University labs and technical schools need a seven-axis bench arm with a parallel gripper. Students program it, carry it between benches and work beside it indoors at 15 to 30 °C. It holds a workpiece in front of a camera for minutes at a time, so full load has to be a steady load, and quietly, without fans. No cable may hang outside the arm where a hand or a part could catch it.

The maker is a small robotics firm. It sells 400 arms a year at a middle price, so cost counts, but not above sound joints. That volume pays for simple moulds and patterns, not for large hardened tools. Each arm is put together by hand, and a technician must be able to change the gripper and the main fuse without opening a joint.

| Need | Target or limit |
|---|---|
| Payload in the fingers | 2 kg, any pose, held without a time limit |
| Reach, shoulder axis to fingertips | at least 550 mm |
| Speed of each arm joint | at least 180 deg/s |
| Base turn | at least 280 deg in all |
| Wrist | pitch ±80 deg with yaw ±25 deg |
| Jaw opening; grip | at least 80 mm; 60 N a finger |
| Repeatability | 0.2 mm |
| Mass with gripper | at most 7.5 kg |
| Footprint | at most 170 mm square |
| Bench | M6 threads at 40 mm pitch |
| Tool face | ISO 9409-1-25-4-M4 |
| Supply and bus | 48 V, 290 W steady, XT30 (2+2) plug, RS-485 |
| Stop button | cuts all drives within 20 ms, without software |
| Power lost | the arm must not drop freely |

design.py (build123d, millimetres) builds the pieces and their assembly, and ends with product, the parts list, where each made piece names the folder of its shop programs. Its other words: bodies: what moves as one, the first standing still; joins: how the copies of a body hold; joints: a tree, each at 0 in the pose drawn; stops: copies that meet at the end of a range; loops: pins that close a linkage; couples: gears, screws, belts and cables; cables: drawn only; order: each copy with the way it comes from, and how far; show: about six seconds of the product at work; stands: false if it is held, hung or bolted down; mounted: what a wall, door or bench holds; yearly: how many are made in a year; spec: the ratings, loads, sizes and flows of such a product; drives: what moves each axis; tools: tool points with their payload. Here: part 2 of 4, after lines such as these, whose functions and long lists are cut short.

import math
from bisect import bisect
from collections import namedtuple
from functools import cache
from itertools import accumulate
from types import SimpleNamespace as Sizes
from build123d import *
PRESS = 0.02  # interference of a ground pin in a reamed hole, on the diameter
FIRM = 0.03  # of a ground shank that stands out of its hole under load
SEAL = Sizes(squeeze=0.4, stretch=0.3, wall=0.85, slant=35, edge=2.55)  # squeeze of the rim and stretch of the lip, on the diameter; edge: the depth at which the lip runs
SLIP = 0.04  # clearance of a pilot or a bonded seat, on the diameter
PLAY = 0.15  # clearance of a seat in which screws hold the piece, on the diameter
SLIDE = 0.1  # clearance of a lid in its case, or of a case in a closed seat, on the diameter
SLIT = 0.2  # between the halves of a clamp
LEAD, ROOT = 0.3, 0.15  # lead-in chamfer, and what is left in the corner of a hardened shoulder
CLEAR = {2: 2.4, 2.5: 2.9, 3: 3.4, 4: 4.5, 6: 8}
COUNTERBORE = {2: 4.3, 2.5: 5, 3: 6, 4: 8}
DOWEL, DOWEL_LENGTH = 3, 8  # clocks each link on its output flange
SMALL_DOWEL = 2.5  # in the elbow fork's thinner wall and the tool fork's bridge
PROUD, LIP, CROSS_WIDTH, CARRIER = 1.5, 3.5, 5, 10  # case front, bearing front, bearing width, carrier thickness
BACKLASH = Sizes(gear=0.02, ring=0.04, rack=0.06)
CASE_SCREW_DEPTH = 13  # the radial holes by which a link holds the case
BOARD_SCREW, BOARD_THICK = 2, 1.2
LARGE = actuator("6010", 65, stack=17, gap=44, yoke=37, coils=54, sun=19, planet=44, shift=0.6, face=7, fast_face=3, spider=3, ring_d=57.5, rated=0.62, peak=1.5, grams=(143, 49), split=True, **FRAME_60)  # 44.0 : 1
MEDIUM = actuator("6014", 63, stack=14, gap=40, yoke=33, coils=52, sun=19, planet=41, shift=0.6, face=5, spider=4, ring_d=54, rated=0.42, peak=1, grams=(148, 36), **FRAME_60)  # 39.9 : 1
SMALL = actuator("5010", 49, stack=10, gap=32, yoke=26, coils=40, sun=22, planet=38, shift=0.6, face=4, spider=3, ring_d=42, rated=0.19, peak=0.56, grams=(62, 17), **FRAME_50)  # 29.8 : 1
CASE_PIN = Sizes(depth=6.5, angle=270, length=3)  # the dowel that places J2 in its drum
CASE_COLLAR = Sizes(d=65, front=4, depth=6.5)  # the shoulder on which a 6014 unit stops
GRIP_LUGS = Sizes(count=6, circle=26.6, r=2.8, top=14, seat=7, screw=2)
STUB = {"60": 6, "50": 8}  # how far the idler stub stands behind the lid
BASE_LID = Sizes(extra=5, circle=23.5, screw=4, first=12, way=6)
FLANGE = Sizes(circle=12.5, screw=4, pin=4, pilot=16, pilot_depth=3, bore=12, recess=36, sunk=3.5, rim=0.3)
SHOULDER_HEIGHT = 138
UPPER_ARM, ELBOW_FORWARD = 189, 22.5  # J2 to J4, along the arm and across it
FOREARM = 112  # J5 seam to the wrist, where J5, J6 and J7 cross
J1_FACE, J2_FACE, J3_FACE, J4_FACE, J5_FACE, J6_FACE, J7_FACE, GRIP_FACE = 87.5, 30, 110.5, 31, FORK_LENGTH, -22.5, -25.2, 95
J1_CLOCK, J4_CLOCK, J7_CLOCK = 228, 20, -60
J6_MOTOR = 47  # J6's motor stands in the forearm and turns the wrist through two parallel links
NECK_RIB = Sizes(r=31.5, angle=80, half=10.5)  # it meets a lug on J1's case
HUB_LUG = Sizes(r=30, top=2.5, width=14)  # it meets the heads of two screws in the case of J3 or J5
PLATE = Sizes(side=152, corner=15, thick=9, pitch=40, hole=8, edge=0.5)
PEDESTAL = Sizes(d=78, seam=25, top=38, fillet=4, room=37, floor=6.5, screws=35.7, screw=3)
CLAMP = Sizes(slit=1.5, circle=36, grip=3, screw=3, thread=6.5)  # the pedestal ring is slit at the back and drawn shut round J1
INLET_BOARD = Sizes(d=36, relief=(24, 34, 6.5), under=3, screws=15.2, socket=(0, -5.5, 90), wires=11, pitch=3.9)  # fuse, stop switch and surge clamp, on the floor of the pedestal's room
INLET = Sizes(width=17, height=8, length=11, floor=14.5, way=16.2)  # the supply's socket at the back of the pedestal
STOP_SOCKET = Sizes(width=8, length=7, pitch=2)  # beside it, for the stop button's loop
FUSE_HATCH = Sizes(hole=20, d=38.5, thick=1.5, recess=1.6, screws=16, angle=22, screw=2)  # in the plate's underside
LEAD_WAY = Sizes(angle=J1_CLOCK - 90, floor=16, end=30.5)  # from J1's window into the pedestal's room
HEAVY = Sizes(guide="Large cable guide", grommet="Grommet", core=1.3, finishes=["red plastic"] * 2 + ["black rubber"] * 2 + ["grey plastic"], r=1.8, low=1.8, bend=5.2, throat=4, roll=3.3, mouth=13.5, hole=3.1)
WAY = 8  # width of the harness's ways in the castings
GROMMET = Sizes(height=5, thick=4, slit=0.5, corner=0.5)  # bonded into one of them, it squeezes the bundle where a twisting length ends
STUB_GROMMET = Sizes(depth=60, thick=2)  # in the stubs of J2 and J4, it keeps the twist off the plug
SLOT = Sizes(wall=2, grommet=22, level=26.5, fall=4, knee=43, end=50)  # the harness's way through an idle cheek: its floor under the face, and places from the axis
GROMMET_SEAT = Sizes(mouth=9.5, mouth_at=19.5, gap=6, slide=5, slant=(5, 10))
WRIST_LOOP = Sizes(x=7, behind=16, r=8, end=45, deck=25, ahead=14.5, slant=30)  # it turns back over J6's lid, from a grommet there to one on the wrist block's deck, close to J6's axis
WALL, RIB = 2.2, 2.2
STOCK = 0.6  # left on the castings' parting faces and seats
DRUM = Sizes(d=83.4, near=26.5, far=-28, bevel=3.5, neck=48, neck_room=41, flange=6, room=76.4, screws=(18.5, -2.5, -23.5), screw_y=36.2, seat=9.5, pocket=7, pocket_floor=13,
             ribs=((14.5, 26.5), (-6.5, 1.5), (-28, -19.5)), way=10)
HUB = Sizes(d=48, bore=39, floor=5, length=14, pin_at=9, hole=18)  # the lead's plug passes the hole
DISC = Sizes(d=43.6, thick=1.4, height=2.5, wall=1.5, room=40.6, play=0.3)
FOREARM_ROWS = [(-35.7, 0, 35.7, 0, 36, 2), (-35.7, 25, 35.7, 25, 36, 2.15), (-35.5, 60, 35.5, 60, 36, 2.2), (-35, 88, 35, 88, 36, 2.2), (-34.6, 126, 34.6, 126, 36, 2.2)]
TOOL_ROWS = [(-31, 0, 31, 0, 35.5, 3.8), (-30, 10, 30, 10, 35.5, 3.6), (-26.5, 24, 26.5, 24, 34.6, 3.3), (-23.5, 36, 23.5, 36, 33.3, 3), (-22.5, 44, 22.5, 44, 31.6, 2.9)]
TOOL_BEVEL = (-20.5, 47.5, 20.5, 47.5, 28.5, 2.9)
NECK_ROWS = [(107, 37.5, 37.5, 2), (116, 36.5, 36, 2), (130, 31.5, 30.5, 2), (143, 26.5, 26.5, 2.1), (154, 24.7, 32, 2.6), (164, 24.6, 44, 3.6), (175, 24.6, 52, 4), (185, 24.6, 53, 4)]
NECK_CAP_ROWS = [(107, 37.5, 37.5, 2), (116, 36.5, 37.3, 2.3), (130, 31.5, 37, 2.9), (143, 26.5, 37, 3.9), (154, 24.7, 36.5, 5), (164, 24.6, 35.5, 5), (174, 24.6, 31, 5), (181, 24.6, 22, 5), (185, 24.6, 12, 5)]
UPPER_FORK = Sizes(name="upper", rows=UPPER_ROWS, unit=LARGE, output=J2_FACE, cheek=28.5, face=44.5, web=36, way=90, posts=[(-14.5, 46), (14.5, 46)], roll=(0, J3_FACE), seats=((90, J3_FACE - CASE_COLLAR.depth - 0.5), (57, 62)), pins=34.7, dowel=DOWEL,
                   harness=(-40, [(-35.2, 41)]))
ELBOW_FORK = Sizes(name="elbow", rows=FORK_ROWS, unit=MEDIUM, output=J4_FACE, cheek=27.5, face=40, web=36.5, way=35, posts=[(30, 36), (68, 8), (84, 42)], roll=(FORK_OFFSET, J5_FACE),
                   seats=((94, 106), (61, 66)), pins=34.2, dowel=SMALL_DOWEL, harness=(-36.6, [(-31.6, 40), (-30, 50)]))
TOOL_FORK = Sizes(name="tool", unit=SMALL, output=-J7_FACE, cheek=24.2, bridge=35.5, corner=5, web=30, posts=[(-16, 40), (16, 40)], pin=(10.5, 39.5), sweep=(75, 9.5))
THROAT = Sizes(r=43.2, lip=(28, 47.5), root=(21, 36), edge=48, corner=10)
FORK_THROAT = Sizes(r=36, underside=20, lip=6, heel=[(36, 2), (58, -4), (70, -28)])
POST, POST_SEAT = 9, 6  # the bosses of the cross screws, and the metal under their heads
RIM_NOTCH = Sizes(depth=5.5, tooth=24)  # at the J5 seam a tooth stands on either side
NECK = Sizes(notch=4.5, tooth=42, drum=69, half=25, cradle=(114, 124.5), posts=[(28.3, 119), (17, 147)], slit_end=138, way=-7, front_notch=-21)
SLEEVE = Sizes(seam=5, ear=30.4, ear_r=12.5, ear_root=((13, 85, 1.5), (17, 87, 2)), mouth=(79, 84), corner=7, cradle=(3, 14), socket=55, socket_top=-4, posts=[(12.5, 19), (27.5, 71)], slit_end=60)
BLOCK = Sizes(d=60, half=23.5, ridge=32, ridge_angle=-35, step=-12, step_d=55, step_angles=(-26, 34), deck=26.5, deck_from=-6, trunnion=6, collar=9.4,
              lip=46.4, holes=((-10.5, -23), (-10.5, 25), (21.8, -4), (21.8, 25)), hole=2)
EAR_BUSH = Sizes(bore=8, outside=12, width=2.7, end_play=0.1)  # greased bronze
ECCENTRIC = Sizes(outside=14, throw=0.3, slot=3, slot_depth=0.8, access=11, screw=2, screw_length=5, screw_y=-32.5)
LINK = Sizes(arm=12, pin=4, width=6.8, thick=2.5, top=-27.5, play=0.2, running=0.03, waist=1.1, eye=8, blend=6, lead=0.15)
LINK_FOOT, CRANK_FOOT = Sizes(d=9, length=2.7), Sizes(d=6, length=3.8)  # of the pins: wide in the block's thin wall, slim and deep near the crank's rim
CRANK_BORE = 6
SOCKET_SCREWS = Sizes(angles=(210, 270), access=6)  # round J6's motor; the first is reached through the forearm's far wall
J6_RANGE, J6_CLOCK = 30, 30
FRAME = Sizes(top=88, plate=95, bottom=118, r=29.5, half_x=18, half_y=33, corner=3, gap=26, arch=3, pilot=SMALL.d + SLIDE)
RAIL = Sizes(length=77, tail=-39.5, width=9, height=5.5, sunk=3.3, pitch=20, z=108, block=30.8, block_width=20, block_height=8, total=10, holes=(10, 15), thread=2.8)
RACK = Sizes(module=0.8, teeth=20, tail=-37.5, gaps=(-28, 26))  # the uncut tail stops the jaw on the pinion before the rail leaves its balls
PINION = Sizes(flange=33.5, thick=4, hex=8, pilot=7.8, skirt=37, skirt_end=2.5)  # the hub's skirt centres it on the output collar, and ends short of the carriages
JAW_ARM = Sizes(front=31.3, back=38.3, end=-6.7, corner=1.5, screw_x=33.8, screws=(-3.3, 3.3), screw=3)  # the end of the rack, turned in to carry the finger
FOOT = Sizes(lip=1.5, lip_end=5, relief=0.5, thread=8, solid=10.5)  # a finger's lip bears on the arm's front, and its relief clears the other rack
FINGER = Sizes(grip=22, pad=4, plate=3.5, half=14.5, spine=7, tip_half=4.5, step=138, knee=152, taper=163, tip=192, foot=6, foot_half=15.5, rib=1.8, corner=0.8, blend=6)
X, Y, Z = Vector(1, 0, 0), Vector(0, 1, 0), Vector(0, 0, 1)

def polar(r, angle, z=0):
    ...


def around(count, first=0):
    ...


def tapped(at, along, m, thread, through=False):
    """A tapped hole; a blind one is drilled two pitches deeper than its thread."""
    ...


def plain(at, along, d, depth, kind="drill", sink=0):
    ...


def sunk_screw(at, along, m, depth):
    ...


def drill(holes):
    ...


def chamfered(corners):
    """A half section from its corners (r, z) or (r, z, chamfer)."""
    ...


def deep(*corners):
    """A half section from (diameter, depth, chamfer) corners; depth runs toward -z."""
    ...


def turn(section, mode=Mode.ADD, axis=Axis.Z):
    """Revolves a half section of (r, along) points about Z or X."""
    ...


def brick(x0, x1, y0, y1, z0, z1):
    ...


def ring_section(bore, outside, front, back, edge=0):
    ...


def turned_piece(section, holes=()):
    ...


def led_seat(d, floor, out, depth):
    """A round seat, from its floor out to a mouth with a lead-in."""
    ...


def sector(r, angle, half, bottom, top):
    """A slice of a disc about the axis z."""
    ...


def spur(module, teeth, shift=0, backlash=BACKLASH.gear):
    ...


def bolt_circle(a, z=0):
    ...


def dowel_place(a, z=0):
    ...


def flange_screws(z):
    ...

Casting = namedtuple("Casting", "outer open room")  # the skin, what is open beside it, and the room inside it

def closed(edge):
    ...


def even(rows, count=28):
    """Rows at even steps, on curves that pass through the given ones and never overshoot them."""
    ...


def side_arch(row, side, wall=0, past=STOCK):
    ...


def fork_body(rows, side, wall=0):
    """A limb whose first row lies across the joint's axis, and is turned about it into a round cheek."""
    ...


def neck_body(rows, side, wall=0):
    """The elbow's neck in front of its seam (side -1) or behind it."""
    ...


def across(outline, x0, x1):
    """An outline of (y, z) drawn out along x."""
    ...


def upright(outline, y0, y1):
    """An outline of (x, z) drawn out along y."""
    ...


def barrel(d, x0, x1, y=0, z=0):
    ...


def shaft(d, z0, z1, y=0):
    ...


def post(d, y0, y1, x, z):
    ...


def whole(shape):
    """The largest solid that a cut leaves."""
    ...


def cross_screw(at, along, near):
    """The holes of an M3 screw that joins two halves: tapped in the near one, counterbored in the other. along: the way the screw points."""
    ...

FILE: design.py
# ---------------------------------------------------------------- base
def bench_holes():
    steps = [PLATE.pitch * (k - 1.5) for k in range(4)]
    return [plain((x, y, PLATE.thick), -Z, PLATE.hole, PLATE.thick + 1, sink=PLATE.hole + 0.6) for x in steps for y in steps if steps[-1] in (abs(x), abs(y))]


BASE_SEAT = J1_FACE - LARGE.length - BASE_LID.extra  # where J1's lid stands in the pedestal
BASE_SCREWS = [polar(BASE_LID.circle, J1_CLOCK + t) for t in around(6, BASE_LID.first)]
RING_SCREWS = [polar(PEDESTAL.screws, t) for t in around(6, 90)[1:]]  # none at the slit
INLET_SCREWS = [polar(INLET_BOARD.screws, t) for t in around(2)]
HATCH_SCREWS = [polar(FUSE_HATCH.screws, t) for t in around(2, FUSE_HATCH.angle)]
INLET_FRONT = PEDESTAL.d / 2 - 1
INLET_X, STOP_X = -STOP_SOCKET.width / 2, INLET.width / 2  # the middles of the two sockets
BASE_GRIP = 9  # metal under the heads of these screws


def base_holes():
    # Screws come up from below into J1's lid and into the pedestal ring
    sets = [(p, BASE_LID.screw, BASE_SEAT) for p in BASE_SCREWS] + [(p, PEDESTAL.screw, PEDESTAL.seam) for p in RING_SCREWS]
    threads = [tapped(p, Z, BOARD_SCREW, PEDESTAL.floor, True) for p in INLET_SCREWS] + [tapped(p + Z * FUSE_HATCH.recess, Z, FUSE_HATCH.screw, PEDESTAL.floor - FUSE_HATCH.recess, True) for p in HATCH_SCREWS]
    return [h for p, m, top in sets for h in (plain(p, Z, COUNTERBORE[m] - 0.5 * (m == 4), (top - BASE_GRIP) if m == 4 else PLATE.thick - 2, "flat"), plain(p, Z, CLEAR[m], top + 1))] + threads


def inlet_way():
    """The sockets' pocket, and the way from it to the room under J1."""
    with BuildSketch(mode=Mode.PRIVATE) as plan:
        with Locations((0, INLET_FRONT - INLET.length - 2.5)):
            RectangleRounded(INLET.width + STOP_SOCKET.width, 30, 2.2, align=(Align.CENTER, Align.MIN))
        Rectangle(INLET.way, PEDESTAL.d / 2, align=(Align.CENTER, Align.MIN))
    return plan.sketch


def lead_way():
    with BuildSketch(mode=Mode.PRIVATE) as plan, Locations(polar(LEAD_WAY.end - 10, LEAD_WAY.angle)):
        SlotOverall(20, BASE_LID.way, rotation=LEAD_WAY.angle)
    return plan.sketch


def make_base_plate():
    with BuildPart() as plate:
        with BuildSketch():
            RectangleRounded(PLATE.side, PLATE.side, PLATE.corner)
        extrude(amount=PLATE.thick)
        chamfer(plate.edges().group_by(Axis.Z)[-1], PLATE.edge)
        turn(chamfered([(0, PLATE.thick), (PEDESTAL.d / 2, PLATE.thick), (PEDESTAL.d / 2, PEDESTAL.seam, LEAD), (0, PEDESTAL.seam)]))
        fillet([e for e in plate.edges().filter_by(GeomType.CIRCLE) if abs(e.radius - PEDESTAL.d / 2) < 0.01 and abs(e.arc_center.Z - PLATE.thick) < 0.01], PEDESTAL.fillet)
        add([led_seat(LARGE.spigot, Z * BASE_SEAT, Z, PEDESTAL.seam - BASE_SEAT), shaft(PEDESTAL.room, PEDESTAL.floor, PEDESTAL.top)], mode=Mode.SUBTRACT)
        with BuildSketch(Plane.XY.offset(PEDESTAL.floor)):
            RectangleRounded(*INLET_BOARD.relief)
        extrude(amount=-INLET_BOARD.under, mode=Mode.SUBTRACT)
        extrude(Plane.XY.offset(INLET.floor) * inlet_way(), amount=PEDESTAL.seam, mode=Mode.SUBTRACT)
        extrude(Plane.XY.offset(LEAD_WAY.floor) * lead_way(), amount=PEDESTAL.seam, mode=Mode.SUBTRACT)
        add([shaft(FUSE_HATCH.d + 2 * PLAY, -1, FUSE_HATCH.recess), shaft(FUSE_HATCH.hole, 0, PEDESTAL.floor)], mode=Mode.SUBTRACT)
        drill(bench_holes() + base_holes())
    return plate.part


def fuse_cover_outline():
    with BuildSketch(mode=Mode.PRIVATE) as outline:
        Circle(FUSE_HATCH.d / 2)
    return outline.sketch


def fuse_cover_holes():
    return [sunk_screw(p, Z, FUSE_HATCH.screw, FUSE_HATCH.thick + 1) for p in HATCH_SCREWS]


def make_fuse_cover():
    outline = fuse_cover_outline()
    with BuildPart() as cover:
        extrude(outline, amount=FUSE_HATCH.thick)
        drill(fuse_cover_holes())
    return cover.part


def make_inlet_board():
    with BuildPart() as board:
        with BuildSketch():
            Circle(INLET_BOARD.d / 2)
            with Locations(*INLET_SCREWS):
                Circle(1.1, mode=Mode.SUBTRACT)
        extrude(amount=BOARD_THICK)
    return board.part


def pedestal_section():
    bore = LARGE.d / 2
    return chamfered([(bore, PEDESTAL.seam, LEAD), (PEDESTAL.d / 2, PEDESTAL.seam, LEAD), (PEDESTAL.d / 2, PEDESTAL.top, 0.5), (bore, PEDESTAL.top, 0.5)])


CLAMP_SEAT = Vector(-CLAMP.slit / 2 - CLAMP.grip, CLAMP.circle, (PEDESTAL.seam + PEDESTAL.top) / 2)


def pedestal_holes():
    head, far = 18, CLAMP_SEAT + X * (CLAMP.grip + CLAMP.slit)
    clamp = [plain(CLAMP_SEAT - X * head, X, COUNTERBORE[CLAMP.screw], head, "flat"), plain(CLAMP_SEAT, X, CLEAR[CLAMP.screw], CLAMP.grip + 0.5), tapped(far, X, CLAMP.screw, CLAMP.thread)]
    return clamp + [tapped(p + Z * PEDESTAL.seam, Z, PEDESTAL.screw, 8) for p in RING_SCREWS]


def pedestal_slit():
    return brick(-CLAMP.slit / 2, CLAMP.slit / 2, LARGE.d / 2 - 0.5, PEDESTAL.d, PEDESTAL.seam - 2, PEDESTAL.top + 2)


def make_pedestal_ring():
    with BuildPart() as ring:
        turn(pedestal_section())
        add(pedestal_slit(), mode=Mode.SUBTRACT)
        drill(pedestal_holes())
    return ring.part


# ---------------------------------------------------------------- shoulder drum, about J2; half -1 is the housing with its neck, 1 the cap
NECK_FOOT = J1_FACE - SHOULDER_HEIGHT  # J1's output face
PILOT = 1  # how deep a link sits over an output collar


@cache
def shoulder_casting(half):
    with BuildPart() as outer:
        turn([(0, DRUM.far), (DRUM.d / 2 - 1, DRUM.far), (DRUM.d / 2, DRUM.far + 1), (DRUM.d / 2, DRUM.near - DRUM.bevel), (DRUM.d / 2 - DRUM.bevel / 2, DRUM.near), (0, DRUM.near)], axis=Axis.X)
        add(brick(-60, 60, -60, 60, -half * STOCK, half * 60), mode=Mode.INTERSECT)
        if half < 0:
            add([shaft(DRUM.neck, NECK_FOOT - PILOT, -20), sector(NECK_RIB.r, NECK_RIB.angle, NECK_RIB.half, NECK_FOOT - PILOT, -20)])
    with BuildPart() as room:
        add(barrel(LARGE.d - 2 * STOCK, DRUM.far - 1, DRUM.near + 1))
        add([barrel(DRUM.room, behind[1], before[0]) for before, behind in zip(DRUM.ribs, DRUM.ribs[1:])])
        if half < 0:
            add([shaft(DRUM.neck_room, NECK_FOOT + DRUM.flange, 0), brick(DRUM.far - 1, 0, -DRUM.way / 2, DRUM.way / 2, -DRUM.room / 2 + 0.5, 0)])
    return Casting(outer.part, [], room.part)


def drum_screws():
    return [Vector(x, y, 0) for x in DRUM.screws for y in (-DRUM.screw_y, DRUM.screw_y)]


DRUM_PIN = Vector(J2_FACE - CASE_PIN.depth, 0, -LARGE.d / 2)


def shoulder_holes(half):
    if half > 0:
        steps = ((DRUM.pocket, DRUM.pocket_floor), (COUNTERBORE[3], DRUM.seat))  # the wider step takes off the feather edge where the counterbore leaves the drum
        return [h for p in drum_screws() for h in (*(plain(p + Z * 40, -Z, d, 40 - floor, "flat") for d, floor in steps), plain(p, Z, CLEAR[3], DRUM.seat + 1))]
    floor = NECK_FOOT + DRUM.flange
    return [*(tapped(p, -Z, 3, 7.5) for p in drum_screws()), *(plain(p, Z, CLEAR[4], DRUM.flange + 1) for p in bolt_circle(LARGE, NECK_FOOT)),
            plain(dowel_place(LARGE, NECK_FOOT), Z, DOWEL + 0.05, DRUM.flange + 1, "ream"),
            plain(DRUM_PIN, -Z, DOWEL - PRESS, DOWEL_LENGTH - CASE_PIN.length + 0.5, "ream")]


def make_shoulder(half):
    outer, _, room = shoulder_casting(half)
    with BuildPart() as drum:
        add(outer)
        add(room, mode=Mode.SUBTRACT)
        add([brick(-60, 60, -60, 60, SLIT * (half > 0), -half * 2), barrel(LARGE.d, DRUM.far - 1, DRUM.near + 1)], mode=Mode.SUBTRACT)
        if half < 0:
            add([led_seat(LARGE.collar, Z * NECK_FOOT, -Z, PILOT), shaft(HUB.hole, NECK_FOOT - 1, NECK_FOOT + DRUM.flange + 0.5)], mode=Mode.SUBTRACT)
        drill(shoulder_holes(half))
    return drum.part


# ---------------------------------------------------------------- upper arm and elbow fork; side 1 is driven, side -1 carries the idler and the harness
def throat(f):
    """What is open between the cheeks, in the middle plane."""
    with BuildSketch(mode=Mode.PRIVATE) as opening:
        if f is UPPER_FORK:
            flare = [(70, -70), (70, THROAT.edge + 4), THROAT.lip, THROAT.root]
            Polygon(*flare, *[(-y, z) for y, z in flare[::-1]], align=None)
            Circle(THROAT.r)
        else:
            t = FORK_THROAT
            Polygon((-70, -70), (t.heel[-1][0], -70), *t.heel[::-1], (0, 0), (t.underside, 20), (t.underside, 130), (-70, 130), align=None)
            Circle(t.r)
            fillet(opening.vertices().sort_by_distance((t.underside, t.r, 0))[0], t.lip)
    return opening.sketch


def throat_wall(f):
    with BuildSketch(mode=Mode.PRIVATE) as wall:
        add(throat(f))
        offset(amount=RIB, kind=Kind.INTERSECTION)
        add(throat(f), mode=Mode.SUBTRACT)
    return wall.sketch


def throat_cut(f, side):
    """The shoulder's throat has round corners and flared lips."""
    if f is not UPPER_FORK:
        return [across(throat(f), -side * 3, side * f.cheek)]
    with BuildSketch(mode=Mode.PRIVATE) as mouth:
        Polygon((-side * 3, -70), (side * f.cheek, -70), (side * f.cheek, THROAT.edge), (-side * 3, THROAT.edge), align=None)
        fillet([v for v in mouth.vertices() if v.Y > 0 and abs(v.X) > 4], THROAT.corner)
    opening = across(throat(f), -side * 3, side * (f.cheek + 1)) & upright(mouth.sketch, -69, 69)
    return [whole(opening).fuse(barrel(2 * THROAT.r + 0.2, -side * 3, side * f.cheek))]


def idler_seat(f):
    """Front and back of the idler bearing, from the middle plane."""
    back = f.unit.length + STUB[f.unit.frame] - f.output
    return back - f.unit.idler.width, back


def recess_floor(f, side):
    return f.web if side > 0 else idler_seat(f)[1] + 1.2


@cache
def fork_casting(name, side):
    f = UPPER_FORK if name == "upper" else ELBOW_FORK
    (y, face), end = f.roll, f.rows[-1][1]
    with BuildPart() as outer:
        add(fork_body(f.rows, side))
        add([brick(side * f.face, side * 60, -60, 60, -60, 60), barrel(DISC.room, side * recess_floor(f, side), side * 60)], mode=Mode.SUBTRACT)
        if f is ELBOW_FORK:
            add([brick(-50, 50, y + way * RIM_NOTCH.tooth / 2, y + way * 50, end - RIM_NOTCH.depth, end + 5) for way in (1, -1)], mode=Mode.SUBTRACT)
    with BuildPart() as room:
        add(fork_body(f.rows, side, WALL))
        boss = f.output - PILOT if side > 0 else idler_seat(f)[0] - 0.5
        add([barrel(DISC.d + 2 * RIB + 1, side * boss, side * 60), *[barrel(POST, -side * 3, side * 60, *p) for p in f.posts]], mode=Mode.SUBTRACT)
        add(across(throat_wall(f), -side * 3, side * 60), mode=Mode.SUBTRACT)
        add(shaft(MEDIUM.d + 1.5, face - MEDIUM.case_end - 0.7, end + 2, y))
        add(shaft(MEDIUM.spigot + 1.5, face - MEDIUM.length - 1, end, y))
        add([shaft(100, *seat, y).cut(shaft(MEDIUM.d - 2 * STOCK, *seat, y)) for seat in f.seats], mode=Mode.SUBTRACT)
        if side > 0:
            add(barrel(f.unit.d + 1.2, 0, f.output - PILOT))
        else:
            add(barrel(f.unit.idler.outside - 2, 0, side * (f.face - DISC.height)))
            add(harness_slot(f))
            add(grommet_seat(f), mode=Mode.SUBTRACT)
    return Casting(outer.part, throat_cut(f, side), room.part)


def harness_slot(f):
    """The way from the idler's bore through the cheek and the throat's wall into the tube. It is open toward the middle plane, so that the half goes on over the plugged lead."""
    s, floor, start = SLOT, SLOT.wall - f.face, f.unit.idler.outside / 2 - 3
    outline = Wire.make_polygon([(x, r, -WAY / 2) for x, r in ((2, start), (floor, start), (floor, s.level), (floor + s.fall, s.knee), (floor + s.fall, s.end), (2, s.end))])
    mouth = barrel(GROMMET_SEAT.mouth, floor, 2, GROMMET_SEAT.mouth_at)  # the grommet's lead-in
    return Solid.extrude(Face(outline), Z * WAY).fuse(mouth).rotate(Axis.X, f.way)


def grommet_seat(f):
    """It carries the slot's walls on past the idler's boss, to two shoulders on which the grommet stops. The lead runs on between them."""
    floor, end, half, gap = SLOT.wall - f.face, SLOT.grommet + GROMMET.thick, WAY / 2, GROMMET_SEAT.gap / 2
    block = brick(-f.face, floor + GROMMET.height, SLOT.grommet + 1, end + RIB, -half - RIB, half + RIB)
    return block.cut(brick(floor, 0, 0, end, -half, half), brick(floor, 0, 0, SLOT.end, -gap, gap)).rotate(Axis.X, f.way)


def roll_screws(f, side):
    """Radial screws that tie both halves to the roll actuator: (place on its case, direction outward)."""
    y, face = f.roll
    return [(polar(MEDIUM.d / 2, t, face - CASE_SCREW_DEPTH) + Y * y, polar(1, t)) for t in ((120, 180, 240) if side < 0 else (60,) if f is UPPER_FORK else (300,))]


def fork_pins(f):
    return [Vector(0, f.roll[0] + way * f.pins, sum(f.seats[0]) / 2) for way in (1, -1)]


def seam_pin_hole(at, along, pressed, d=DOWEL):
    return plain(at, along, d - PRESS if pressed else d + 0.05, DOWEL_LENGTH / 2 + 1, "ream")


ROLL_GRIP = 1.8  # metal under the washers of the radial screws
LOCK_WASHER = Sizes(bore=3.2, outside=5.5, thick=0.45)  # those screws are too short to stretch, so a dished, serrated washer keeps their preload
SCOOP = Sizes(width=8, length=9, depth=6)  # in the upper arm's idle half those heads lie in scoops, which run out at the rim


def scoops(f, side):
    outline = (Pos(SCOOP.length / 2, 0) * SlotCenterToCenter(SCOOP.length, SCOOP.width)).faces()[0]
    return [Solid.extrude(Plane(p + out * ROLL_GRIP, x_dir=Z, z_dir=out) * outline, out * SCOOP.depth) for p, out in roll_screws(f, side) if f is UPPER_FORK and side < 0]


def on_cheek(p, x):
    """A point of an output face's pattern, on a cheek."""
    return Vector(x, p.X, p.Y)


def fork_holes(f, side):
    holes = [h for y, z in f.posts for h in cross_screw((0, y, z), X, side > 0)]
    holes += [seam_pin_hole(p, X * side, side > 0, f.dowel) for p in fork_pins(f)]
    holes += [plain(p + out * ROLL_GRIP, -out, CLEAR[3], ROLL_GRIP + 1) for p, out in roll_screws(f, side)]
    if f is ELBOW_FORK or side > 0:
        holes += [plain(p + out * 9, -out, COUNTERBORE[3], 9 - ROLL_GRIP, "flat") for p, out in roll_screws(f, side)]
    if side > 0:
        thick = f.web - f.output + 1
        holes += [sunk_screw(on_cheek(p, f.web), -X, f.unit.bolt, thick) for p in bolt_circle(f.unit)] + [plain(on_cheek(dowel_place(f.unit), f.output), X, DOWEL + 0.05, thick, "ream")]
    return holes

def make_fork_half(f, side):
    outer, opening, room = fork_casting(f.name, side)
    y, screw_seats = f.roll[0], scoops(f, side)
    with BuildPart() as half:
        add(outer)
        add(opening, mode=Mode.SUBTRACT)
        add(room, mode=Mode.SUBTRACT)
        add(brick(0, -side * 5, -150, 150, -150, 150), mode=Mode.SUBTRACT)
        add([shaft(MEDIUM.d + SLIP, start - 0.5, end + 0.5, y) for start, end in f.seats], mode=Mode.SUBTRACT)
        seat = led_seat(f.unit.collar, X * f.output, -X, PILOT) if side > 0 else led_seat(f.unit.idler.outside + SLIP, -X * idler_seat(f)[1], X, f.unit.idler.width + 0.5)
        add([seat, barrel(DISC.d, side * (f.face - DISC.height), side * 60), *screw_seats], mode=Mode.SUBTRACT)
        drill(fork_holes(f, side))
    return whole(half.part)


def disc_section():
    r = (DISC.d - DISC.play) / 2
    return chamfered([(0, 0), (r, 0, 0.6), (r, -DISC.height, LEAD), (r - DISC.wall, -DISC.height), (r - DISC.wall - 0.1, -DISC.thick), (0, -DISC.thick)])


def make_cheek_disc():
    return turned_piece(disc_section())


# ---------------------------------------------------------------- the hub on the output of J3 and J5, which the next link clamps
def hub_section():
    """With a full flange, of which the stop's lug is left."""
    return chamfered([(HUB.hole / 2, 0, LEAD), (MEDIUM.collar / 2, 0), (MEDIUM.collar / 2, -PILOT, LEAD), (HUB_LUG.r, -PILOT), (HUB_LUG.r, HUB_LUG.top), (HUB.d / 2, HUB_LUG.top), (HUB.d / 2, HUB.length, 0.5),
                      (HUB.bore / 2, HUB.length, LEAD), (HUB.bore / 2, HUB.floor), (HUB.hole / 2, HUB.floor, LEAD)])


def hub_outline():
    with BuildSketch(mode=Mode.PRIVATE) as outline:
        Rectangle(HUB_LUG.width, HUB_LUG.r + 1, align=(Align.CENTER, Align.MAX))
        Circle(HUB_LUG.r, mode=Mode.INTERSECT)
        Circle(HUB.d / 2)
        fillet([v for v in outline.vertices() if v.Y < -1 and abs(math.hypot(v.X, v.Y) - HUB.d / 2) < 0.01], 2.1)
    return outline.sketch


def hub_holes():
    return [*(plain(p, Z, CLEAR[4], HUB.floor + 1) for p in bolt_circle(MEDIUM)), plain(dowel_place(MEDIUM), Z, DOWEL + 0.05, HUB.floor + 1, "ream"),
            plain((0, -HUB.d / 2, HUB.pin_at), Y, DOWEL - PRESS, (HUB.d - HUB.bore) / 2 + 1, "ream")]


def make_roll_hub():
    outline = hub_outline()
    with BuildPart() as hub:
        turn(hub_section())
        extrude(outline, amount=HUB.length, both=True, mode=Mode.INTERSECT)
        drill(hub_holes())
    return hub.part


def hub_pin_hole(face):
    return plain((0, -HUB.d / 2, face + HUB.pin_at), -Y, DOWEL + 0.05, 4.5, "ream")


# ---------------------------------------------------------------- elbow housing (side -1, with the drum of J4) and its cap, in the upper arm's frame
def elbow_drum(d=NECK.drum, half=NECK.half):
    return barrel(d, -half, half, -ELBOW_FORWARD, UPPER_ARM)


def neck_posts():
    return [(way * x, z) for x, z in NECK.posts for way in (1, -1)]


@cache
def elbow_casting(side):
    rows, foot = NECK_ROWS if side < 0 else NECK_CAP_ROWS, NECK_ROWS[0][0]
    with BuildPart() as outer:
        add(neck_body(rows, side))
        add([brick(way * NECK.tooth / 2, way * 50, -50, 50, foot - 1, foot + NECK.notch) for way in (1, -1)], mode=Mode.SUBTRACT)
        if side < 0:
            add(elbow_drum())
    with BuildPart() as room:
        if side < 0:
            add(neck_body([*rows[:4], (*rows[4][:2], rows[3][2], 2.4), (*rows[-2][:2], rows[3][2], 3)], side, WALL + 0.3))
            add([elbow_drum(half=40), brick(-40, 40, -60, -ELBOW_FORWARD, UPPER_ARM - NECK.drum / 2 + 0.2, 200)], mode=Mode.SUBTRACT)
        else:
            add(neck_body([*rows[:-3], *((z - 2, w, depth, n) for z, w, depth, n in rows[-3:-1])], side, WALL))
        add([shaft(100, *NECK.cradle).cut(shaft(HUB.d - 2 * STOCK, *NECK.cradle)), *[post(POST - 1, -60, 60, x, z) for x, z in neck_posts()]], mode=Mode.SUBTRACT)
    return Casting(outer.part, [elbow_drum(MEDIUM.d - 2 * STOCK, 40), *drum_notches()] if side < 0 else [elbow_drum(NECK.drum + 0.6, 40)], room.part)


def drum_screws_j4():
    return [(on_cheek(polar(NECK.drum / 2, t), J4_FACE - CASE_SCREW_DEPTH) + Vector(0, -ELBOW_FORWARD, UPPER_ARM), on_cheek(polar(1, t), 0)) for t in (J4_CLOCK - 30, J4_CLOCK + 30, J4_CLOCK + 90)]


def elbow_holes(side):
    holes = [h for x, z in neck_posts() for h in cross_screw((x, 0, z), -Y, side < 0)]
    if side < 0:
        holes += [hub_pin_hole(J3_FACE), *(sunk_screw(p, -out, 3, 4) for p, out in drum_screws_j4())]
    return holes


def drum_notches():
    """In the far end of the drum: the harness's way from the neck, and the notch at the front."""
    at = Pos(0, -ELBOW_FORWARD, UPPER_ARM)
    return [at * brick(-30, NECK.way, -WAY / 2, WAY / 2, -20, -NECK.drum / 2 - 2.7).rotate(Axis.X, J4_CLOCK), at * brick(-30, NECK.front_notch, -45, -20, -9, 9).rotate(Axis.X, 15)]


def elbow_parting(side):
    """The stock on the neck's parting face, which on the housing runs out into the drum."""
    end = UPPER_ARM - math.sqrt((NECK.drum / 2) ** 2 - (ELBOW_FORWARD + STOCK) ** 2) + 0.1 if side < 0 else UPPER_ARM
    return brick(-46, 46, 0, -side * 15, NECK_ROWS[0][0] - 9, end)


def elbow_slit():
    """The cap bears on the hub and at its far posts, so that the near screws squeeze the hub."""
    return brick(-46, 46, 0, SLIT, NECK_ROWS[0][0] - 9, NECK.slit_end)


def elbow_shoulder():
    """J4's collar stops in it."""
    return barrel(CASE_COLLAR.d + 0.6, J4_FACE - CASE_COLLAR.depth, 40, -ELBOW_FORWARD, UPPER_ARM)


def make_elbow(side):
    outer, opening, room = elbow_casting(side)
    with BuildPart() as half:
        add(outer)
        for cut in (*opening, room):
            add(cut, mode=Mode.SUBTRACT)
        add([elbow_parting(side), shaft(HUB.d, NECK.cradle[0] - 0.5, NECK.cradle[1] + 0.5)], mode=Mode.SUBTRACT)
        add([elbow_drum(MEDIUM.d + SLIDE, 40), elbow_shoulder(), led_seat(MEDIUM.d + SLIDE, (0, -ELBOW_FORWARD, UPPER_ARM), X, J4_FACE - CASE_COLLAR.depth)] if side < 0 else elbow_slit(), mode=Mode.SUBTRACT)
        drill(elbow_holes(side))
    return whole(half.part)


# ---------------------------------------------------------------- forearm; half -1 is the lower one, which holds J6's motor
def sleeve(wall=0):
    first = FOREARM_ROWS[0]
    rows = [(first[0], -bool(wall), first[2], -bool(wall), *first[4:]), *FOREARM_ROWS[1:]]
    return Solid.make_loft([Wire([side_arch(r, 1, wall, 0), side_arch(r, -1, wall, 0)]) for r in even(rows, 10)])


def sleeve_posts():
    """Three take screws, and the last a dowel."""
    return [(way * x, z) for x, z in SLEEVE.posts for way in (-1, 1)]


def sleeve_boss(x, z):
    """The bosses next to the cradle are webbed to it."""
    with BuildSketch(mode=Mode.PRIVATE) as plan, Locations((x, z)):
        Circle((POST - 1) / 2)
        if z < J6_MOTOR:
            Rectangle(POST - 1, z - SLEEVE.cradle[1] + 0.3, align=(Align.CENTER, Align.MAX))
    return upright(plan.sketch, -60, 60)


def sleeve_mouth():
    with BuildSketch(mode=Mode.PRIVATE) as mouth:
        Polygon((-SLEEVE.ear, SLEEVE.mouth[0]), (SLEEVE.ear, SLEEVE.mouth[1]), (SLEEVE.ear, 150), (-SLEEVE.ear, 150), align=None)
        fillet(mouth.vertices().sort_by(Axis.Y)[:2], SLEEVE.corner)
    return mouth.sketch


def ear_outline(half):
    """The lower ear is the narrower one: it clears the tool fork when the tool points down."""
    # The upper ear's edges are left 1.3 thick, and don't run out to nothing
    width, root, flare = SLEEVE.ear_root[half > 0]
    with BuildSketch(mode=Mode.PRIVATE) as plan:
        edge = [(45, -5), (45, root), (width + 1.2 * flare, root), (width, root + 0.8 * flare), (SLEEVE.ear_r, FOREARM)]
        Polygon(*edge, *[(-x, z) for x, z in edge[::-1]], align=None)
        with Locations((0, FOREARM)):
            Circle(SLEEVE.ear_r)
    return plan.sketch


def link_ways():
    near, far = LINK.arm * math.cos(math.radians(J6_RANGE)) - LINK.width / 2 - 0.6, LINK.arm + LINK.width / 2 + 0.6
    return [brick(way * near, way * far, -SLEEVE.ear, 0, J6_MOTOR - 14.5, SLEEVE.mouth[0] + 9) for way in (1, -1)]


@cache
def forearm_casting(half):
    plan = ear_outline(half)
    with BuildPart() as outer:
        add(sleeve())
        add(upright(plan, SLEEVE.seam - half * STOCK, half * 50), mode=Mode.INTERSECT)
    with BuildPart() as room:
        add(sleeve(WALL))
        reach = brick(-50, 50, -SLEEVE.ear, 50, -5, SLEEVE.mouth[1] + 2)
        add(reach.fuse(brick(-50, 50, 0, SLEEVE.ear, 0, SLEEVE.mouth[1] + 12)).clean() if half > 0 else reach, mode=Mode.INTERSECT)  # the wrist's lead swings under the upper ear
        cradle = shaft(100, *SLEEVE.cradle).cut(shaft(HUB.d - 2 * STOCK, *SLEEVE.cradle))
        if half < 0:  # the walls rise straight from the widest line to the seam
            side, r = FOREARM_ROWS[0][4] - WALL + 0.1, (POST - 1) / 2
            add(brick(-side, side, -2.5, 2 * SLEEVE.seam, -1, SLEEVE.mouth[1] + 2))
            add([cradle.cut(brick(STOCK - HUB.d / 2, HUB.d / 2 - STOCK, 0, 60, -5, 30)), post(SLEEVE.socket, -50, SLEEVE.socket_top, 0, J6_MOTOR)], mode=Mode.SUBTRACT)
            add([brick(x - r, x + r, -50, SLEEVE.socket_top, z, z + 2 * r) for x, z in sleeve_posts()[:2]], mode=Mode.SUBTRACT)
            add([post(SMALL.d - 2 * STOCK, J6_FACE + PROUD - STOCK + 1.2, 0, 0, J6_MOTOR), post(SMALL.collar + 4, LINK.top, 0, 0, J6_MOTOR), *link_ways()])
        else:
            add(cradle, mode=Mode.SUBTRACT)
            add(post(SMALL.d + 1, 0, J6_FACE + SMALL.case_end + 0.5, 0, J6_MOTOR))
        add([sleeve_boss(x, z) for x, z in sleeve_posts()], mode=Mode.SUBTRACT)
    return Casting(outer.part, [across(sleeve_mouth(), -50, 50)], room.part)


def socket_screws():
    return [(Vector(0, J6_FACE + CASE_SCREW_DEPTH, J6_MOTOR) + out * SLEEVE.socket / 2, out) for t in SOCKET_SCREWS.angles for out in [polar(1, t).rotate(Axis.X, 90)]]


EAR_FLOOR = SLEEVE.ear + EAR_BUSH.end_play + EAR_BUSH.width
ECCENTRIC_SEAT = Vector(ECCENTRIC.throw, -EAR_FLOOR, FOREARM)  # in the middle of its travel the throw lies across the links
SET_SCREW_TIP = Vector(ECCENTRIC.throw, ECCENTRIC.screw_y, FOREARM + (ECCENTRIC.outside - SLIP) / 2)


def forearm_holes(half):
    *screwed, pinned = [(x, SLEEVE.seam, z) for x, z in sleeve_posts()]
    holes = [*(h for p in screwed for h in cross_screw(p, Y, half > 0)), seam_pin_hole(pinned, Y * half, half < 0)]
    if half < 0:
        (first, out), rim = socket_screws()[0], SLEEVE.ear_r - ECCENTRIC.outside / 2
        holes += [hub_pin_hole(0), plain(first + out * 14, -out, SOCKET_SCREWS.access, 9), *(sunk_screw(p, -out, SMALL.case_screw, 4) for p, out in socket_screws()),
                  plain(ECCENTRIC_SEAT, -Y, ECCENTRIC.access, 3), tapped(SET_SCREW_TIP + Z * rim, -Z, ECCENTRIC.screw, rim, True)]
    return holes


def ear_seat(half):
    d, floor = (EAR_BUSH.outside + SLIP, (0, EAR_FLOOR, FOREARM)) if half > 0 else (ECCENTRIC.outside, ECCENTRIC_SEAT)
    return led_seat(d, floor, -Y * half, EAR_FLOOR - SLEEVE.ear)


def ear_bush_section():
    """From the face of the trunnion's collar."""
    b = EAR_BUSH
    return ring_section(b.bore, b.outside, -b.end_play - b.width, -b.end_play, 0.15)


def make_ear_bush():
    return turned_piece(ear_bush_section())


def eccentric_section():
    d = ECCENTRIC.outside - SLIP
    return deep((0, 0), (d, 0, 0.15), (d, EAR_BUSH.width, 0.15), (0, EAR_BUSH.width))


def eccentric_slot():
    """For a forked key, in the face that looks out of the ear."""
    e = ECCENTRIC
    return brick(-e.outside, e.outside, -e.slot / 2, e.slot / 2, -e.slot_depth, 1)


def eccentric_holes():
    return [plain((-ECCENTRIC.throw, 0, -EAR_BUSH.width), Z, EAR_BUSH.bore, EAR_BUSH.width + 1, "ream", EAR_BUSH.bore + LEAD)]


def make_eccentric_bush():
    with BuildPart() as bush:
        turn(eccentric_section())
        add(eccentric_slot(), mode=Mode.SUBTRACT)
        drill(eccentric_holes())
    return bush.part


def sleeve_cradle(half):
    """The seat of J5's hub. The seam lies above the axis, so the lower half's has straight sides."""
    r, seat = HUB.d / 2, shaft(HUB.d, -1, SLEEVE.cradle[1] + 0.5)
    return seat.fuse(brick(-r, r, 0, r + 2, -1, SLEEVE.cradle[1] + 0.5)).clean() if half < 0 else seat


def sleeve_slit():
    """The upper half bears on the hub and at its far posts, so that the near screws squeeze the hub."""
    return brick(-45, 45, SLEEVE.seam, SLEEVE.seam + SLIT, -9, SLEEVE.slit_end)


def make_forearm(half):
    outer, opening, room = forearm_casting(half)
    with BuildPart() as shell:
        add(outer)
        add(opening, mode=Mode.SUBTRACT)
        add(room, mode=Mode.SUBTRACT)
        add([brick(-50, 50, SLEEVE.seam, SLEEVE.seam - half * 3, -5, 150), sleeve_cradle(half), ear_seat(half)], mode=Mode.SUBTRACT)
        add(led_seat(SMALL.d + SLIDE, (0, J6_FACE + PROUD, J6_MOTOR), Y, SLEEVE.socket_top - J6_FACE - PROUD) if half < 0 else sleeve_slit(), mode=Mode.SUBTRACT)
        drill(forearm_holes(half))
    return whole(shell.part)


# ---------------------------------------------------------------- J6's crank and links, and the wrist block
CRANK_THICK = J6_FACE - LINK.top - LINK.play


def crank_section():
    return chamfered([(CRANK_BORE / 2, 0, LEAD), (SMALL.collar / 2, 0), (SMALL.collar / 2, -PILOT, LEAD), (SMALL.collar / 2 + 1.5, -PILOT), (SMALL.collar / 2 + 1.5, CRANK_THICK, LEAD), (CRANK_BORE / 2, CRANK_THICK, LEAD)])


def crank_screws():
    """Four of the output's six holes; the pins stand over the other two."""
    return [p + Z * CRANK_THICK for p in (q.rotate(Axis.Z, J6_CLOCK) for q in bolt_circle(SMALL)) if abs(p.Y) > 1]


def crank_holes():
    return [sunk_screw(p, -Z, SMALL.bolt, CRANK_THICK + 1) for p in crank_screws()]


def crank_seats():
    """The floors on which the pins stop."""
    return [Vector(way * LINK.arm, 0, CRANK_THICK - CRANK_FOOT.length) for way in (1, -1)]


def make_crank():
    with BuildPart() as crank:
        turn(crank_section())
        add([led_seat(CRANK_FOOT.d, p, Z, CRANK_FOOT.length) for p in crank_seats()], mode=Mode.SUBTRACT)
        drill(crank_holes())
    return crank.part


LINK_LENGTH = FOREARM - J6_MOTOR


def link_holes():
    return [plain((x, 0, LINK.thick), -Z, LINK.pin + LINK.running, LINK.thick + 1, "ream", LINK.pin + LINK.running + 2 * LINK.lead) for x in (0, LINK_LENGTH)]


def link_outline():
    """Between the eyes its outer edge is cut back, where the tool fork swings past."""
    with BuildSketch(mode=Mode.PRIVATE) as outline:
        with Locations((LINK_LENGTH / 2, 0)):
            SlotCenterToCenter(LINK_LENGTH, LINK.width)
        with Locations((LINK_LENGTH / 2, LINK.waist + LINK.blend)):
            SlotOverall(LINK_LENGTH - 2 * LINK.eye, 2 * LINK.blend, mode=Mode.SUBTRACT)
    return outline.sketch


def make_wrist_link():
    outline = link_outline()
    with BuildPart() as link:
        extrude(outline, amount=LINK.thick)
        drill(link_holes())
    return link.part


def link_pin_section(foot, stock=0):
    """The foot spreads the link's pull in the aluminium."""
    seat, pin, end = foot.d + FIRM + 2 * stock, LINK.pin + 2 * stock, LINK.play + LINK.thick
    return deep((0, -foot.length), (seat, -foot.length, LEAD), (seat, 0), (pin, 0, ROOT), (pin, end, LEAD), (0, end))


def make_link_pin(foot):
    return turned_piece(link_pin_section(foot))


def block_outline():
    """Seen along J7, as (y, z): a drum with a ridge low at the front, and a deck cut away behind the upper ear."""
    at = lambda r, angle: (r * math.sin(math.radians(angle)), r * math.cos(math.radians(angle)))
    with BuildSketch(mode=Mode.PRIVATE) as outline:
        Circle(BLOCK.d / 2)
        with Locations(at(BLOCK.ridge - 6, BLOCK.ridge_angle)):
            Circle(6)
        fillet([v for v in outline.vertices() if v.Y > 5 and abs(math.hypot(v.X, v.Y) - BLOCK.d / 2) < 0.01], 8)
        with Locations((BLOCK.deck + 10, BLOCK.deck_from - 15)):
            RectangleRounded(20, 30, 6.5, mode=Mode.SUBTRACT)
    return outline.sketch


def block_step():
    """The front of the drum is cut back at its far end."""
    at = lambda angle: (60 * math.sin(math.radians(angle)), 60 * math.cos(math.radians(angle)))
    with BuildSketch(mode=Mode.PRIVATE) as step:
        Polygon((0, 0), *map(at, BLOCK.step_angles[::-1]), align=None)
        Circle(BLOCK.step_d / 2, mode=Mode.SUBTRACT)
        fillet(step.vertices().sort_by_distance((0, 0, 0))[:2], 2.1)
    return step.sketch


def block_screws():
    return [(Vector(J7_FACE + CASE_SCREW_DEPTH, BLOCK.d / 2 * math.sin(math.radians(t)), BLOCK.d / 2 * math.cos(math.radians(t))), Vector(0, math.sin(math.radians(t)), math.cos(math.radians(t)))) for t in (180, 240)]


def block_holes():
    wall = (BLOCK.d - SMALL.d) / 2 + 1
    holes = [plain((0, BLOCK.d / 2, 0), -Y, BLOCK.collar + 0.6, 0.6, "flat"), *(plain((0, way * (BLOCK.d / 2 - 0.6), 0), -Y * way, BLOCK.trunnion, wall, "ream", BLOCK.trunnion + 2 * LEAD) for way in (1, -1))]
    holes += [plain((way * LINK.arm, LINK.top + LINK.play, 0), Y, LINK_FOOT.d, 6, "ream") for way in (1, -1)]
    for x, t in BLOCK.holes:  # small blind holes at the ends of the step, and at the other end of the drum
        out = on_cheek(polar(1, 90 - t), 0)
        holes.append(plain(out * BLOCK.d / 2 + X * x, -out, BLOCK.hole, 2))
    return holes + [sunk_screw(p, -out, SMALL.case_screw, wall) for p, out in block_screws()]


def block_link_way():
    """The underside is flat round the trunnion's boss, and the links lie on it."""
    return brick(-BLOCK.d, BLOCK.d, -BLOCK.d, LINK.top + LINK.play, -BLOCK.d, BLOCK.d) - post(BLOCK.collar, 0.6 - BLOCK.d / 2, 0, 0, 0)


def block_window():
    return brick(J7_FACE + SMALL.ledge - 0.5, BLOCK.half + 1, -SMALL.window / 2, SMALL.window / 2, -BLOCK.d / 2 - 5, 5 - SMALL.d / 2).rotate(Axis.X, -J7_CLOCK)


DECK_GROMMET = Plane((0, WRIST_LOOP.deck, -WRIST_LOOP.ahead), x_dir=Z.rotate(Axis.Y, WRIST_LOOP.slant), z_dir=Y)  # on its seat, with x along the lead


def deck_seat():
    with BuildSketch(mode=Mode.PRIVATE) as plan, Locations((GROMMET.thick / 2 + 1.6, 0)):
        RectangleRounded(16, WAY, 1.6, align=(Align.MAX, Align.CENTER))
    return Solid.extrude((DECK_GROMMET * plan.sketch).faces()[0], Y * GROMMET.height)


BLOCK_FLOOR = J7_FACE + SMALL.case_end  # J7's case stops on a lip


def make_wrist_block():
    outline, step, seat = block_outline(), block_step(), deck_seat()
    with BuildPart() as block:
        add(across(outline, -BLOCK.half, BLOCK.half))
        add([barrel(BLOCK.lip, 0, 30), led_seat(SMALL.d + SLIDE, X * BLOCK_FLOOR, -X, BLOCK.half + BLOCK_FLOOR), across(step, -30, BLOCK.step), block_link_way(), block_window(), seat], mode=Mode.SUBTRACT)
        drill(block_holes())
    return block.part


TRUNNION = Sizes(journal=EAR_BUSH.bore - LINK.running, length=EAR_BUSH.width - 0.1, collar=SLEEVE.ear - BLOCK.d / 2 + 0.6, shank=BLOCK.trunnion + FIRM, shank_length=4.5)


def trunnion_section(stock=0):
    """From the collar's face, which bears on the bush."""
    t = TRUNNION
    journal, shank, end = t.journal + 2 * stock, t.shank + 2 * stock, t.collar + t.shank_length
    return deep((0, -t.length), (journal, -t.length, LEAD), (journal, 0, ROOT), (BLOCK.collar, 0), (BLOCK.collar, t.collar), (shank, t.collar, ROOT), (shank, end, LEAD), (0, end))


def make_trunnion():
    return turned_piece(trunnion_section())


# ---------------------------------------------------------------- tool fork; side -1 is driven
TOOL_FACE = GRIP_FACE - SMALL.length - FLANGE.sunk  # the flange


def tool_throat(side):
    f = TOOL_FORK
    with BuildSketch(mode=Mode.PRIVATE) as mouth:
        Polygon((-side * 3, -50), (side * f.cheek, -50), (side * f.cheek, f.bridge), (-side * 3, f.bridge), align=None)
        fillet([v for v in mouth.vertices() if v.Y > 0 and abs(v.X) > 4], f.corner)
    return upright(mouth.sketch, -50, 50)


@cache
def tool_casting(side):
    f, top = TOOL_FORK, TOOL_FORK.bridge + GROMMET.height
    with BuildPart() as outer:
        add(fork_body(TOOL_ROWS, side))
        add(Solid.make_loft([closed(side_arch(r, side)) for r in (TOOL_ROWS[-1], TOOL_BEVEL)], ruled=True))
    with BuildPart() as room:
        add(fork_body(TOOL_ROWS, side, WALL + 0.4))
        boss = SMALL.collar + 2 * RIB if side < 0 else SMALL.idler.outside + 2 * RIB
        add([barrel(boss, -side * 3, side * 60), brick(-50, 50, -50, 50, f.bridge - f.corner - 0.5, 60)], mode=Mode.SUBTRACT)
        add([shaft(FLANGE.bore, f.bridge - 1, 50), shaft(FLANGE.recess - 2 * STOCK, TOOL_FACE + STOCK, 50), barrel(f.sweep[0], -side * 3, side * f.sweep[1])])
        add(brick(0, -30.5, -WAY / 2, WAY / 2, -3, top) if side < 0 else barrel(SMALL.idler.outside - 2.5, 0, idler_seat(f)[1] + 1.5))
    return Casting(outer.part, [tool_throat(side)], room.part)


def tool_bolts():
    """Four of the output's six holes; the harness passes between the other two."""
    return [Vector(-TOOL_FORK.web, p.Y, p.X) for p in bolt_circle(SMALL) if p.X < 1]


def tool_holes(side):
    f = TOOL_FORK
    holes = [h for y, z in f.posts for h in cross_screw((0, y, z), X, side > 0)]
    through = TOOL_FACE - f.bridge + 1
    holes += [seam_pin_hole((0, *f.pin), X * side, side < 0, SMALL_DOWEL), *(tapped(p, -Z, FLANGE.screw, through, True) for p in flange_screws(TOOL_FACE) if p.X * side > 0)]
    if side > 0:
        return holes + [plain((FLANGE.circle, 0, TOOL_FACE), -Z, FLANGE.pin, 5, "ream")]
    return holes + [plain((J7_FACE, 0, -SMALL.bolts), -X, DOWEL + 0.05, 5, "ream"),
                    *(h for p in tool_bolts() for h in (plain(p - X * 8, X, COUNTERBORE[3], 8, "flat"), plain(p, X, CLEAR[3], f.web - f.output + 1)))]


def make_tool_fork(side):
    outer, opening, room = tool_casting(side)
    f = TOOL_FORK
    with BuildPart() as half:
        add(outer)
        add(opening, mode=Mode.SUBTRACT)
        add(room, mode=Mode.SUBTRACT)
        back = idler_seat(f)[1]
        seat = led_seat(SMALL.collar, X * J7_FACE, X, PILOT) if side < 0 else led_seat(SMALL.idler.outside + SLIP, X * back, -X, back - f.cheek)
        add([brick(0, -side * 5, -60, 60, -60, 60), shaft(FLANGE.recess, TOOL_FACE, 50), led_seat(FLANGE.pilot, Z * (TOOL_FACE - FLANGE.pilot_depth), Z, FLANGE.pilot_depth), seat], mode=Mode.SUBTRACT)
        drill(tool_holes(side))
    return whole(half.part)


# ---------------------------------------------------------------- gripper: a pinion between two racks, each on a rail that runs through a fixed carriage
RAIL_BASE = FRAME.gap - RAIL.total
RACK_PITCH = RACK.module * RACK.teeth / 2
RAIL_TOP, RAIL_BOTTOM = RAIL.z - RAIL.width / 2, RAIL.z + RAIL.width / 2
RAIL_HOLES = [RAIL.pitch * (k - 1.5) for k in range(4)]
FRAME_SCREWS = [polar(GRIP_LUGS.circle, t, FRAME.plate - 2.2) for t in around(GRIP_LUGS.count)]
CARRIAGE_GRIP = 3.4  # metal under the heads of the carriage's screws


def frame_outline():
    with BuildSketch(mode=Mode.PRIVATE) as outline:
        RectangleRounded(2 * FRAME.half_x, 2 * FRAME.half_y, FRAME.corner)
        Circle(FRAME.r)
        fillet([v for v in outline.vertices() if abs(abs(v.X) - FRAME.half_x) < 0.01 and abs(v.Y) < FRAME.r - 1], 4.2)
    return outline.sketch


def carriage_screws():
    return [(x * RAIL.holes[0] / 2, RAIL.z + z * RAIL.holes[1] / 2) for x in (-1, 1) for z in (-1, 1)]


def frame_holes():
    wall = FRAME.half_y - FRAME.gap
    holes = [h for p in FRAME_SCREWS for h in (plain(p + Z * 5, -Z, COUNTERBORE[GRIP_LUGS.screw], 5, "flat"), plain(p, -Z, CLEAR[GRIP_LUGS.screw], p.Z - FRAME.top + 1))]
    for way in (1, -1):
        face = way * FRAME.half_y
        holes += [h for x, z in carriage_screws() for h in (plain((x, face, z), -Y * way, COUNTERBORE[3], wall - CARRIAGE_GRIP, "flat"), plain((x, face, z), -Y * way, 3.2, wall + 1))]
        holes += [tapped((x, face, RAIL.z + 2), -Y * way, 2.5, 4) for x in (-12.5, 12.5)]  # for a camera's bracket
    return holes + [plain(polar(FRAME.r, t, FRAME.plate - 3), -polar(1, t), 1.6, 2) for t in (-10, -19, -30)]


def make_gripper_frame():
    outline = frame_outline()
    with BuildPart() as frame:
        extrude(Plane.XY.offset(FRAME.top) * outline, amount=FRAME.bottom - FRAME.top)
        with BuildSketch(Plane.YZ), Locations((0, FRAME.plate)):
            RectangleRounded(2 * FRAME.gap, FRAME.bottom, FRAME.arch, align=(Align.CENTER, Align.MIN))
        extrude(amount=FRAME.half_y, both=True, mode=Mode.SUBTRACT)
        add(led_seat(FRAME.pilot, Z * (FRAME.plate + FRAME.arch), -Z, FRAME.plate + FRAME.arch - FRAME.top), mode=Mode.SUBTRACT)
        drill(frame_holes())
    return frame.part


def make_rail():
    with BuildPart() as rail:
        add(brick(RAIL.tail, RAIL.tail + RAIL.length, RAIL_BASE, RAIL_BASE + RAIL.height, RAIL_TOP, RAIL_BOTTOM))
        top = RAIL_BASE + RAIL.height
        drill([h for x in RAIL_HOLES for h in (plain((x, top, RAIL.z), -Y, 6, RAIL.sunk, "flat"), plain((x, top, RAIL.z), -Y, 3.5, RAIL.height + 1))])
    return rail.part


def make_carriage():
    with BuildPart() as carriage:
        add(brick(-RAIL.block / 2, RAIL.block / 2, FRAME.gap - RAIL.block_height, FRAME.gap, RAIL.z - RAIL.block_width / 2, RAIL.z + RAIL.block_width / 2))
        add(brick(-20, 20, 0, RAIL_BASE + RAIL.height + 0.05, RAIL_TOP - 0.05, RAIL_BOTTOM + 0.05), mode=Mode.SUBTRACT)
        drill([plain((x, FRAME.gap, z), -Y, 3, RAIL.thread + 0.5, "flat") for x, z in carriage_screws()])
    return carriage.part


def rack_gaps():
    step = math.pi * RACK.module
    return [k * step for k in range(math.ceil(RACK.gaps[0] / step), math.floor(RACK.gaps[1] / step) + 1)]


def rack_outline():
    """The bar and its arm, seen along the tool."""
    j, tip = JAW_ARM, RACK_PITCH - RACK.module
    with BuildSketch(mode=Mode.PRIVATE) as outline:
        Polygon((RACK.tail, tip), (j.front, tip), (j.front, j.end), (j.back, j.end), (j.back, RAIL_BASE), (RACK.tail, RAIL_BASE), align=None)
        fillet(outline.vertices().sort_by_distance((j.front, tip, 0))[0], j.corner + 0.1)
    return outline.sketch


def finger_screws(z):
    return [Vector(JAW_ARM.screw_x, y, z) for y in JAW_ARM.screws]


def rack_holes():
    """For the rail and the finger, and a spare thread in the end."""
    finger = [plain(p, Z, CLEAR[JAW_ARM.screw], RAIL.width + 1) for p in finger_screws(RAIL_TOP)]
    return [*(tapped((x, RAIL_BASE, RAIL.z), -Y, 3, 4) for x in RAIL_HOLES), *finger, tapped((JAW_ARM.back, RAIL_BASE - 4, RAIL.z), -X, 3, 3.5)]


def make_rack():
    m, slope, outline = RACK.module, math.tan(math.radians(20)), rack_outline()
    half = lambda y: math.pi / 4 * m + BACKLASH.rack / 2 - (y - RACK_PITCH) * slope
    tip, root = RACK_PITCH - m, RACK_PITCH + 1.25 * m
    with BuildPart() as rack:
        extrude(Plane.XY.offset(RAIL_TOP) * outline, amount=RAIL.width, dir=Z)
        with BuildSketch(Plane.XY.offset(RAIL_TOP)):
            with Locations(*[(x, 0) for x in rack_gaps()]):
                Polygon((-half(tip), tip), (half(tip), tip), (half(root), root), (-half(root), root), align=None)
        extrude(amount=RAIL.width, mode=Mode.SUBTRACT)
        drill(rack_holes())
    return rack.part


def finger_plan(top):
    """The finger's width along it, as (y, z)."""
    f = FINGER
    with BuildSketch(mode=Mode.PRIVATE) as plan:
        Polygon((-f.half, top), (f.half, top), (f.half, f.taper), (f.tip_half, f.tip), (-f.tip_half, f.tip), (-f.half, f.taper), align=None)
        fillet(plan.vertices().group_by(Axis.Y)[-1], 2)
    return plan.sketch


def truss(top, bottom, half_top, half_bottom):
    """The four pockets between a pair of crossed ribs."""
    corners = [(-half_top, top), (half_top, top), (half_bottom, bottom), (-half_bottom, bottom)]
    cross = (0, top + (bottom - top) * half_top / (half_top + half_bottom))
    pockets = [Face(Wire.make_polygon([a, b, cross]).offset_2d(-FINGER.rib / 2, kind=Kind.INTERSECTION)) for a, b in zip(corners, corners[1:] + corners[:1])]
    return [p.fillet_2d(FINGER.corner, p.vertices()) for p in pockets]

def finger_casting():
    """A plate with a hollow spine, on a foot that is cast with stock."""
    f, inner, back = FINGER, FINGER.grip + FINGER.pad, JAW_ARM.back
    rear, half = inner + f.plate, f.spine - f.rib / 2
    plan, pockets = finger_plan(RAIL_BOTTOM), truss(RAIL_BOTTOM + FOOT.solid, f.knee, half, half) + truss(f.knee, f.taper + 12, half, half - 0.5)
    with BuildPart() as finger:
        with BuildSketch(Plane.XY.offset(RAIL_BOTTOM)) as section:
            side = [(inner, f.half + 1), (rear, f.half + 1), (rear, f.spine), (back, f.spine)]
            Polygon(*[(x, -y) for x, y in side], *side[::-1], align=None)
            fillet([v for v in section.vertices() if abs(v.X - rear) < 0.01 and abs(v.Y) < f.half], f.blend)
        extrude(amount=f.tip - RAIL_BOTTOM)
        add(across(plan, inner - 1, back + 1), mode=Mode.INTERSECT)
        with BuildSketch(Plane.XZ):
            Polygon((back, f.knee), (rear + 0.5, f.tip - 8), (inner + 1.8, f.tip), (inner + 1.8, f.tip + 1), (back + 1, f.tip + 1), (back + 1, f.knee), align=None)
        extrude(amount=20, both=True, mode=Mode.SUBTRACT)
        add(brick(inner, back, -f.foot_half, f.foot_half, RAIL_BOTTOM - FOOT.lip - STOCK, RAIL_BOTTOM + f.foot))
        add([across(p, rear, back + 1) for p in pockets], mode=Mode.SUBTRACT)
    return finger.part


def finger_holes():
    return [tapped(p, Z, JAW_ARM.screw, FOOT.thread) for p in finger_screws(RAIL_BOTTOM)]


def finger_lip():
    return brick(FINGER.grip + FINGER.pad, JAW_ARM.front, JAW_ARM.end, FOOT.lip_end, RAIL_BOTTOM - FOOT.lip, RAIL_BOTTOM)


def finger_relief():
    return brick(FINGER.grip - 4, JAW_ARM.back + 8, -FINGER.foot_half - 8, JAW_ARM.end, RAIL_BOTTOM - 1, RAIL_BOTTOM + FOOT.relief)


def make_finger():
    casting = finger_casting()
    with BuildPart() as finger:
        add(casting)
        split(bisect_by=Plane.XY.offset(RAIL_BOTTOM))
        add(finger_lip())
        add(finger_relief(), mode=Mode.SUBTRACT)
        drill(finger_holes())
    return finger.part


def make_finger_pad():
    plan = finger_plan(FINGER.step)
    with BuildPart() as pad:
        add(across(plan, FINGER.grip, FINGER.grip + FINGER.pad))
    return pad.part


PINION_END = RAIL_BOTTOM - FOOT.lip - 0.5 - GRIP_FACE  # the fingers' lips pass under it
PINION_SCREWS = bolt_circle(SMALL, PINION.thick)[::2]


def pinion_hub_section():
    skirt, flange, shank = PINION.skirt / 2, PINION.flange / 2, PINION.hex * 0.55
    return chamfered([(0, -PILOT), (skirt, -PILOT, LEAD), (skirt, PINION.skirt_end, LEAD), (flange, PINION.skirt_end), (flange, PINION.thick, LEAD), (shank, PINION.thick), (shank, PINION_END, 0.8), (0, PINION_END)])


def pinion_hub_holes():
    return [sunk_screw(p, -Z, SMALL.bolt, PINION.thick + 1) for p in PINION_SCREWS]


def make_pinion_hub():
    with BuildPart() as hub:
        turn(pinion_hub_section())
        add(led_seat(SMALL.collar, (0, 0, 0), -Z, PILOT), mode=Mode.SUBTRACT)
        with BuildSketch(Plane.XY.offset(PINION.thick)):
            Circle(PINION.hex)
            RegularPolygon((PINION.hex - SLIDE) / 2, 6, major_radius=False, mode=Mode.SUBTRACT)
        extrude(amount=PINION_END, mode=Mode.SUBTRACT)
        drill(pinion_hub_holes())
    return hub.part


def pinion_section():
    """The pilot hole is under size, so that the broach cuts the whole of each flat."""
    return ring_section(PINION.pilot, RACK.module * (RACK.teeth + 2), -PINION_END, -PINION.thick)


def pinion_bore():
    with BuildSketch(mode=Mode.PRIVATE) as bore:
        RegularPolygon(PINION.hex / 2, 6, major_radius=False)
        fillet(bore.vertices(), 0.8)
    return bore.sketch


def make_gripper_pinion():
    outline, bore = spur(RACK.module, RACK.teeth, backlash=BACKLASH.rack), pinion_bore()
    with BuildPart() as pinion:
        with BuildSketch(Plane.XY.offset(PINION.thick)):
            add(outline)
            add(bore, mode=Mode.SUBTRACT)
        extrude(amount=PINION_END - PINION.thick)
    return pinion.part


def grommet_outline(lead):
    g = GROMMET
    with BuildSketch(mode=Mode.PRIVATE) as outline:
        RectangleRounded(WAY, g.height, g.corner)
        Circle(lead.hole / 2, mode=Mode.SUBTRACT)
        Rectangle(g.slit, g.height, align=(Align.CENTER, Align.MIN), mode=Mode.SUBTRACT)
    return outline.sketch


def make_grommet(lead):
    outline = grommet_outline(lead)
    with BuildPart() as grommet:
        extrude(outline, amount=GROMMET.thick)
    return grommet.part


def stub_grommet_outline():
    r = (LARGE.stub_bore + SEAL.squeeze) / 2
    with BuildSketch(mode=Mode.PRIVATE) as outline:
        Circle(r)
        Circle(HEAVY.hole / 2, mode=Mode.SUBTRACT)
        Rectangle(GROMMET.slit, r, align=(Align.CENTER, Align.MIN), mode=Mode.SUBTRACT)
    return outline.sketch


def make_stub_grommet():
    outline = stub_grommet_outline()
    with BuildPart() as grommet:
        extrude(outline, amount=STUB_GROMMET.thick)
    return grommet.part
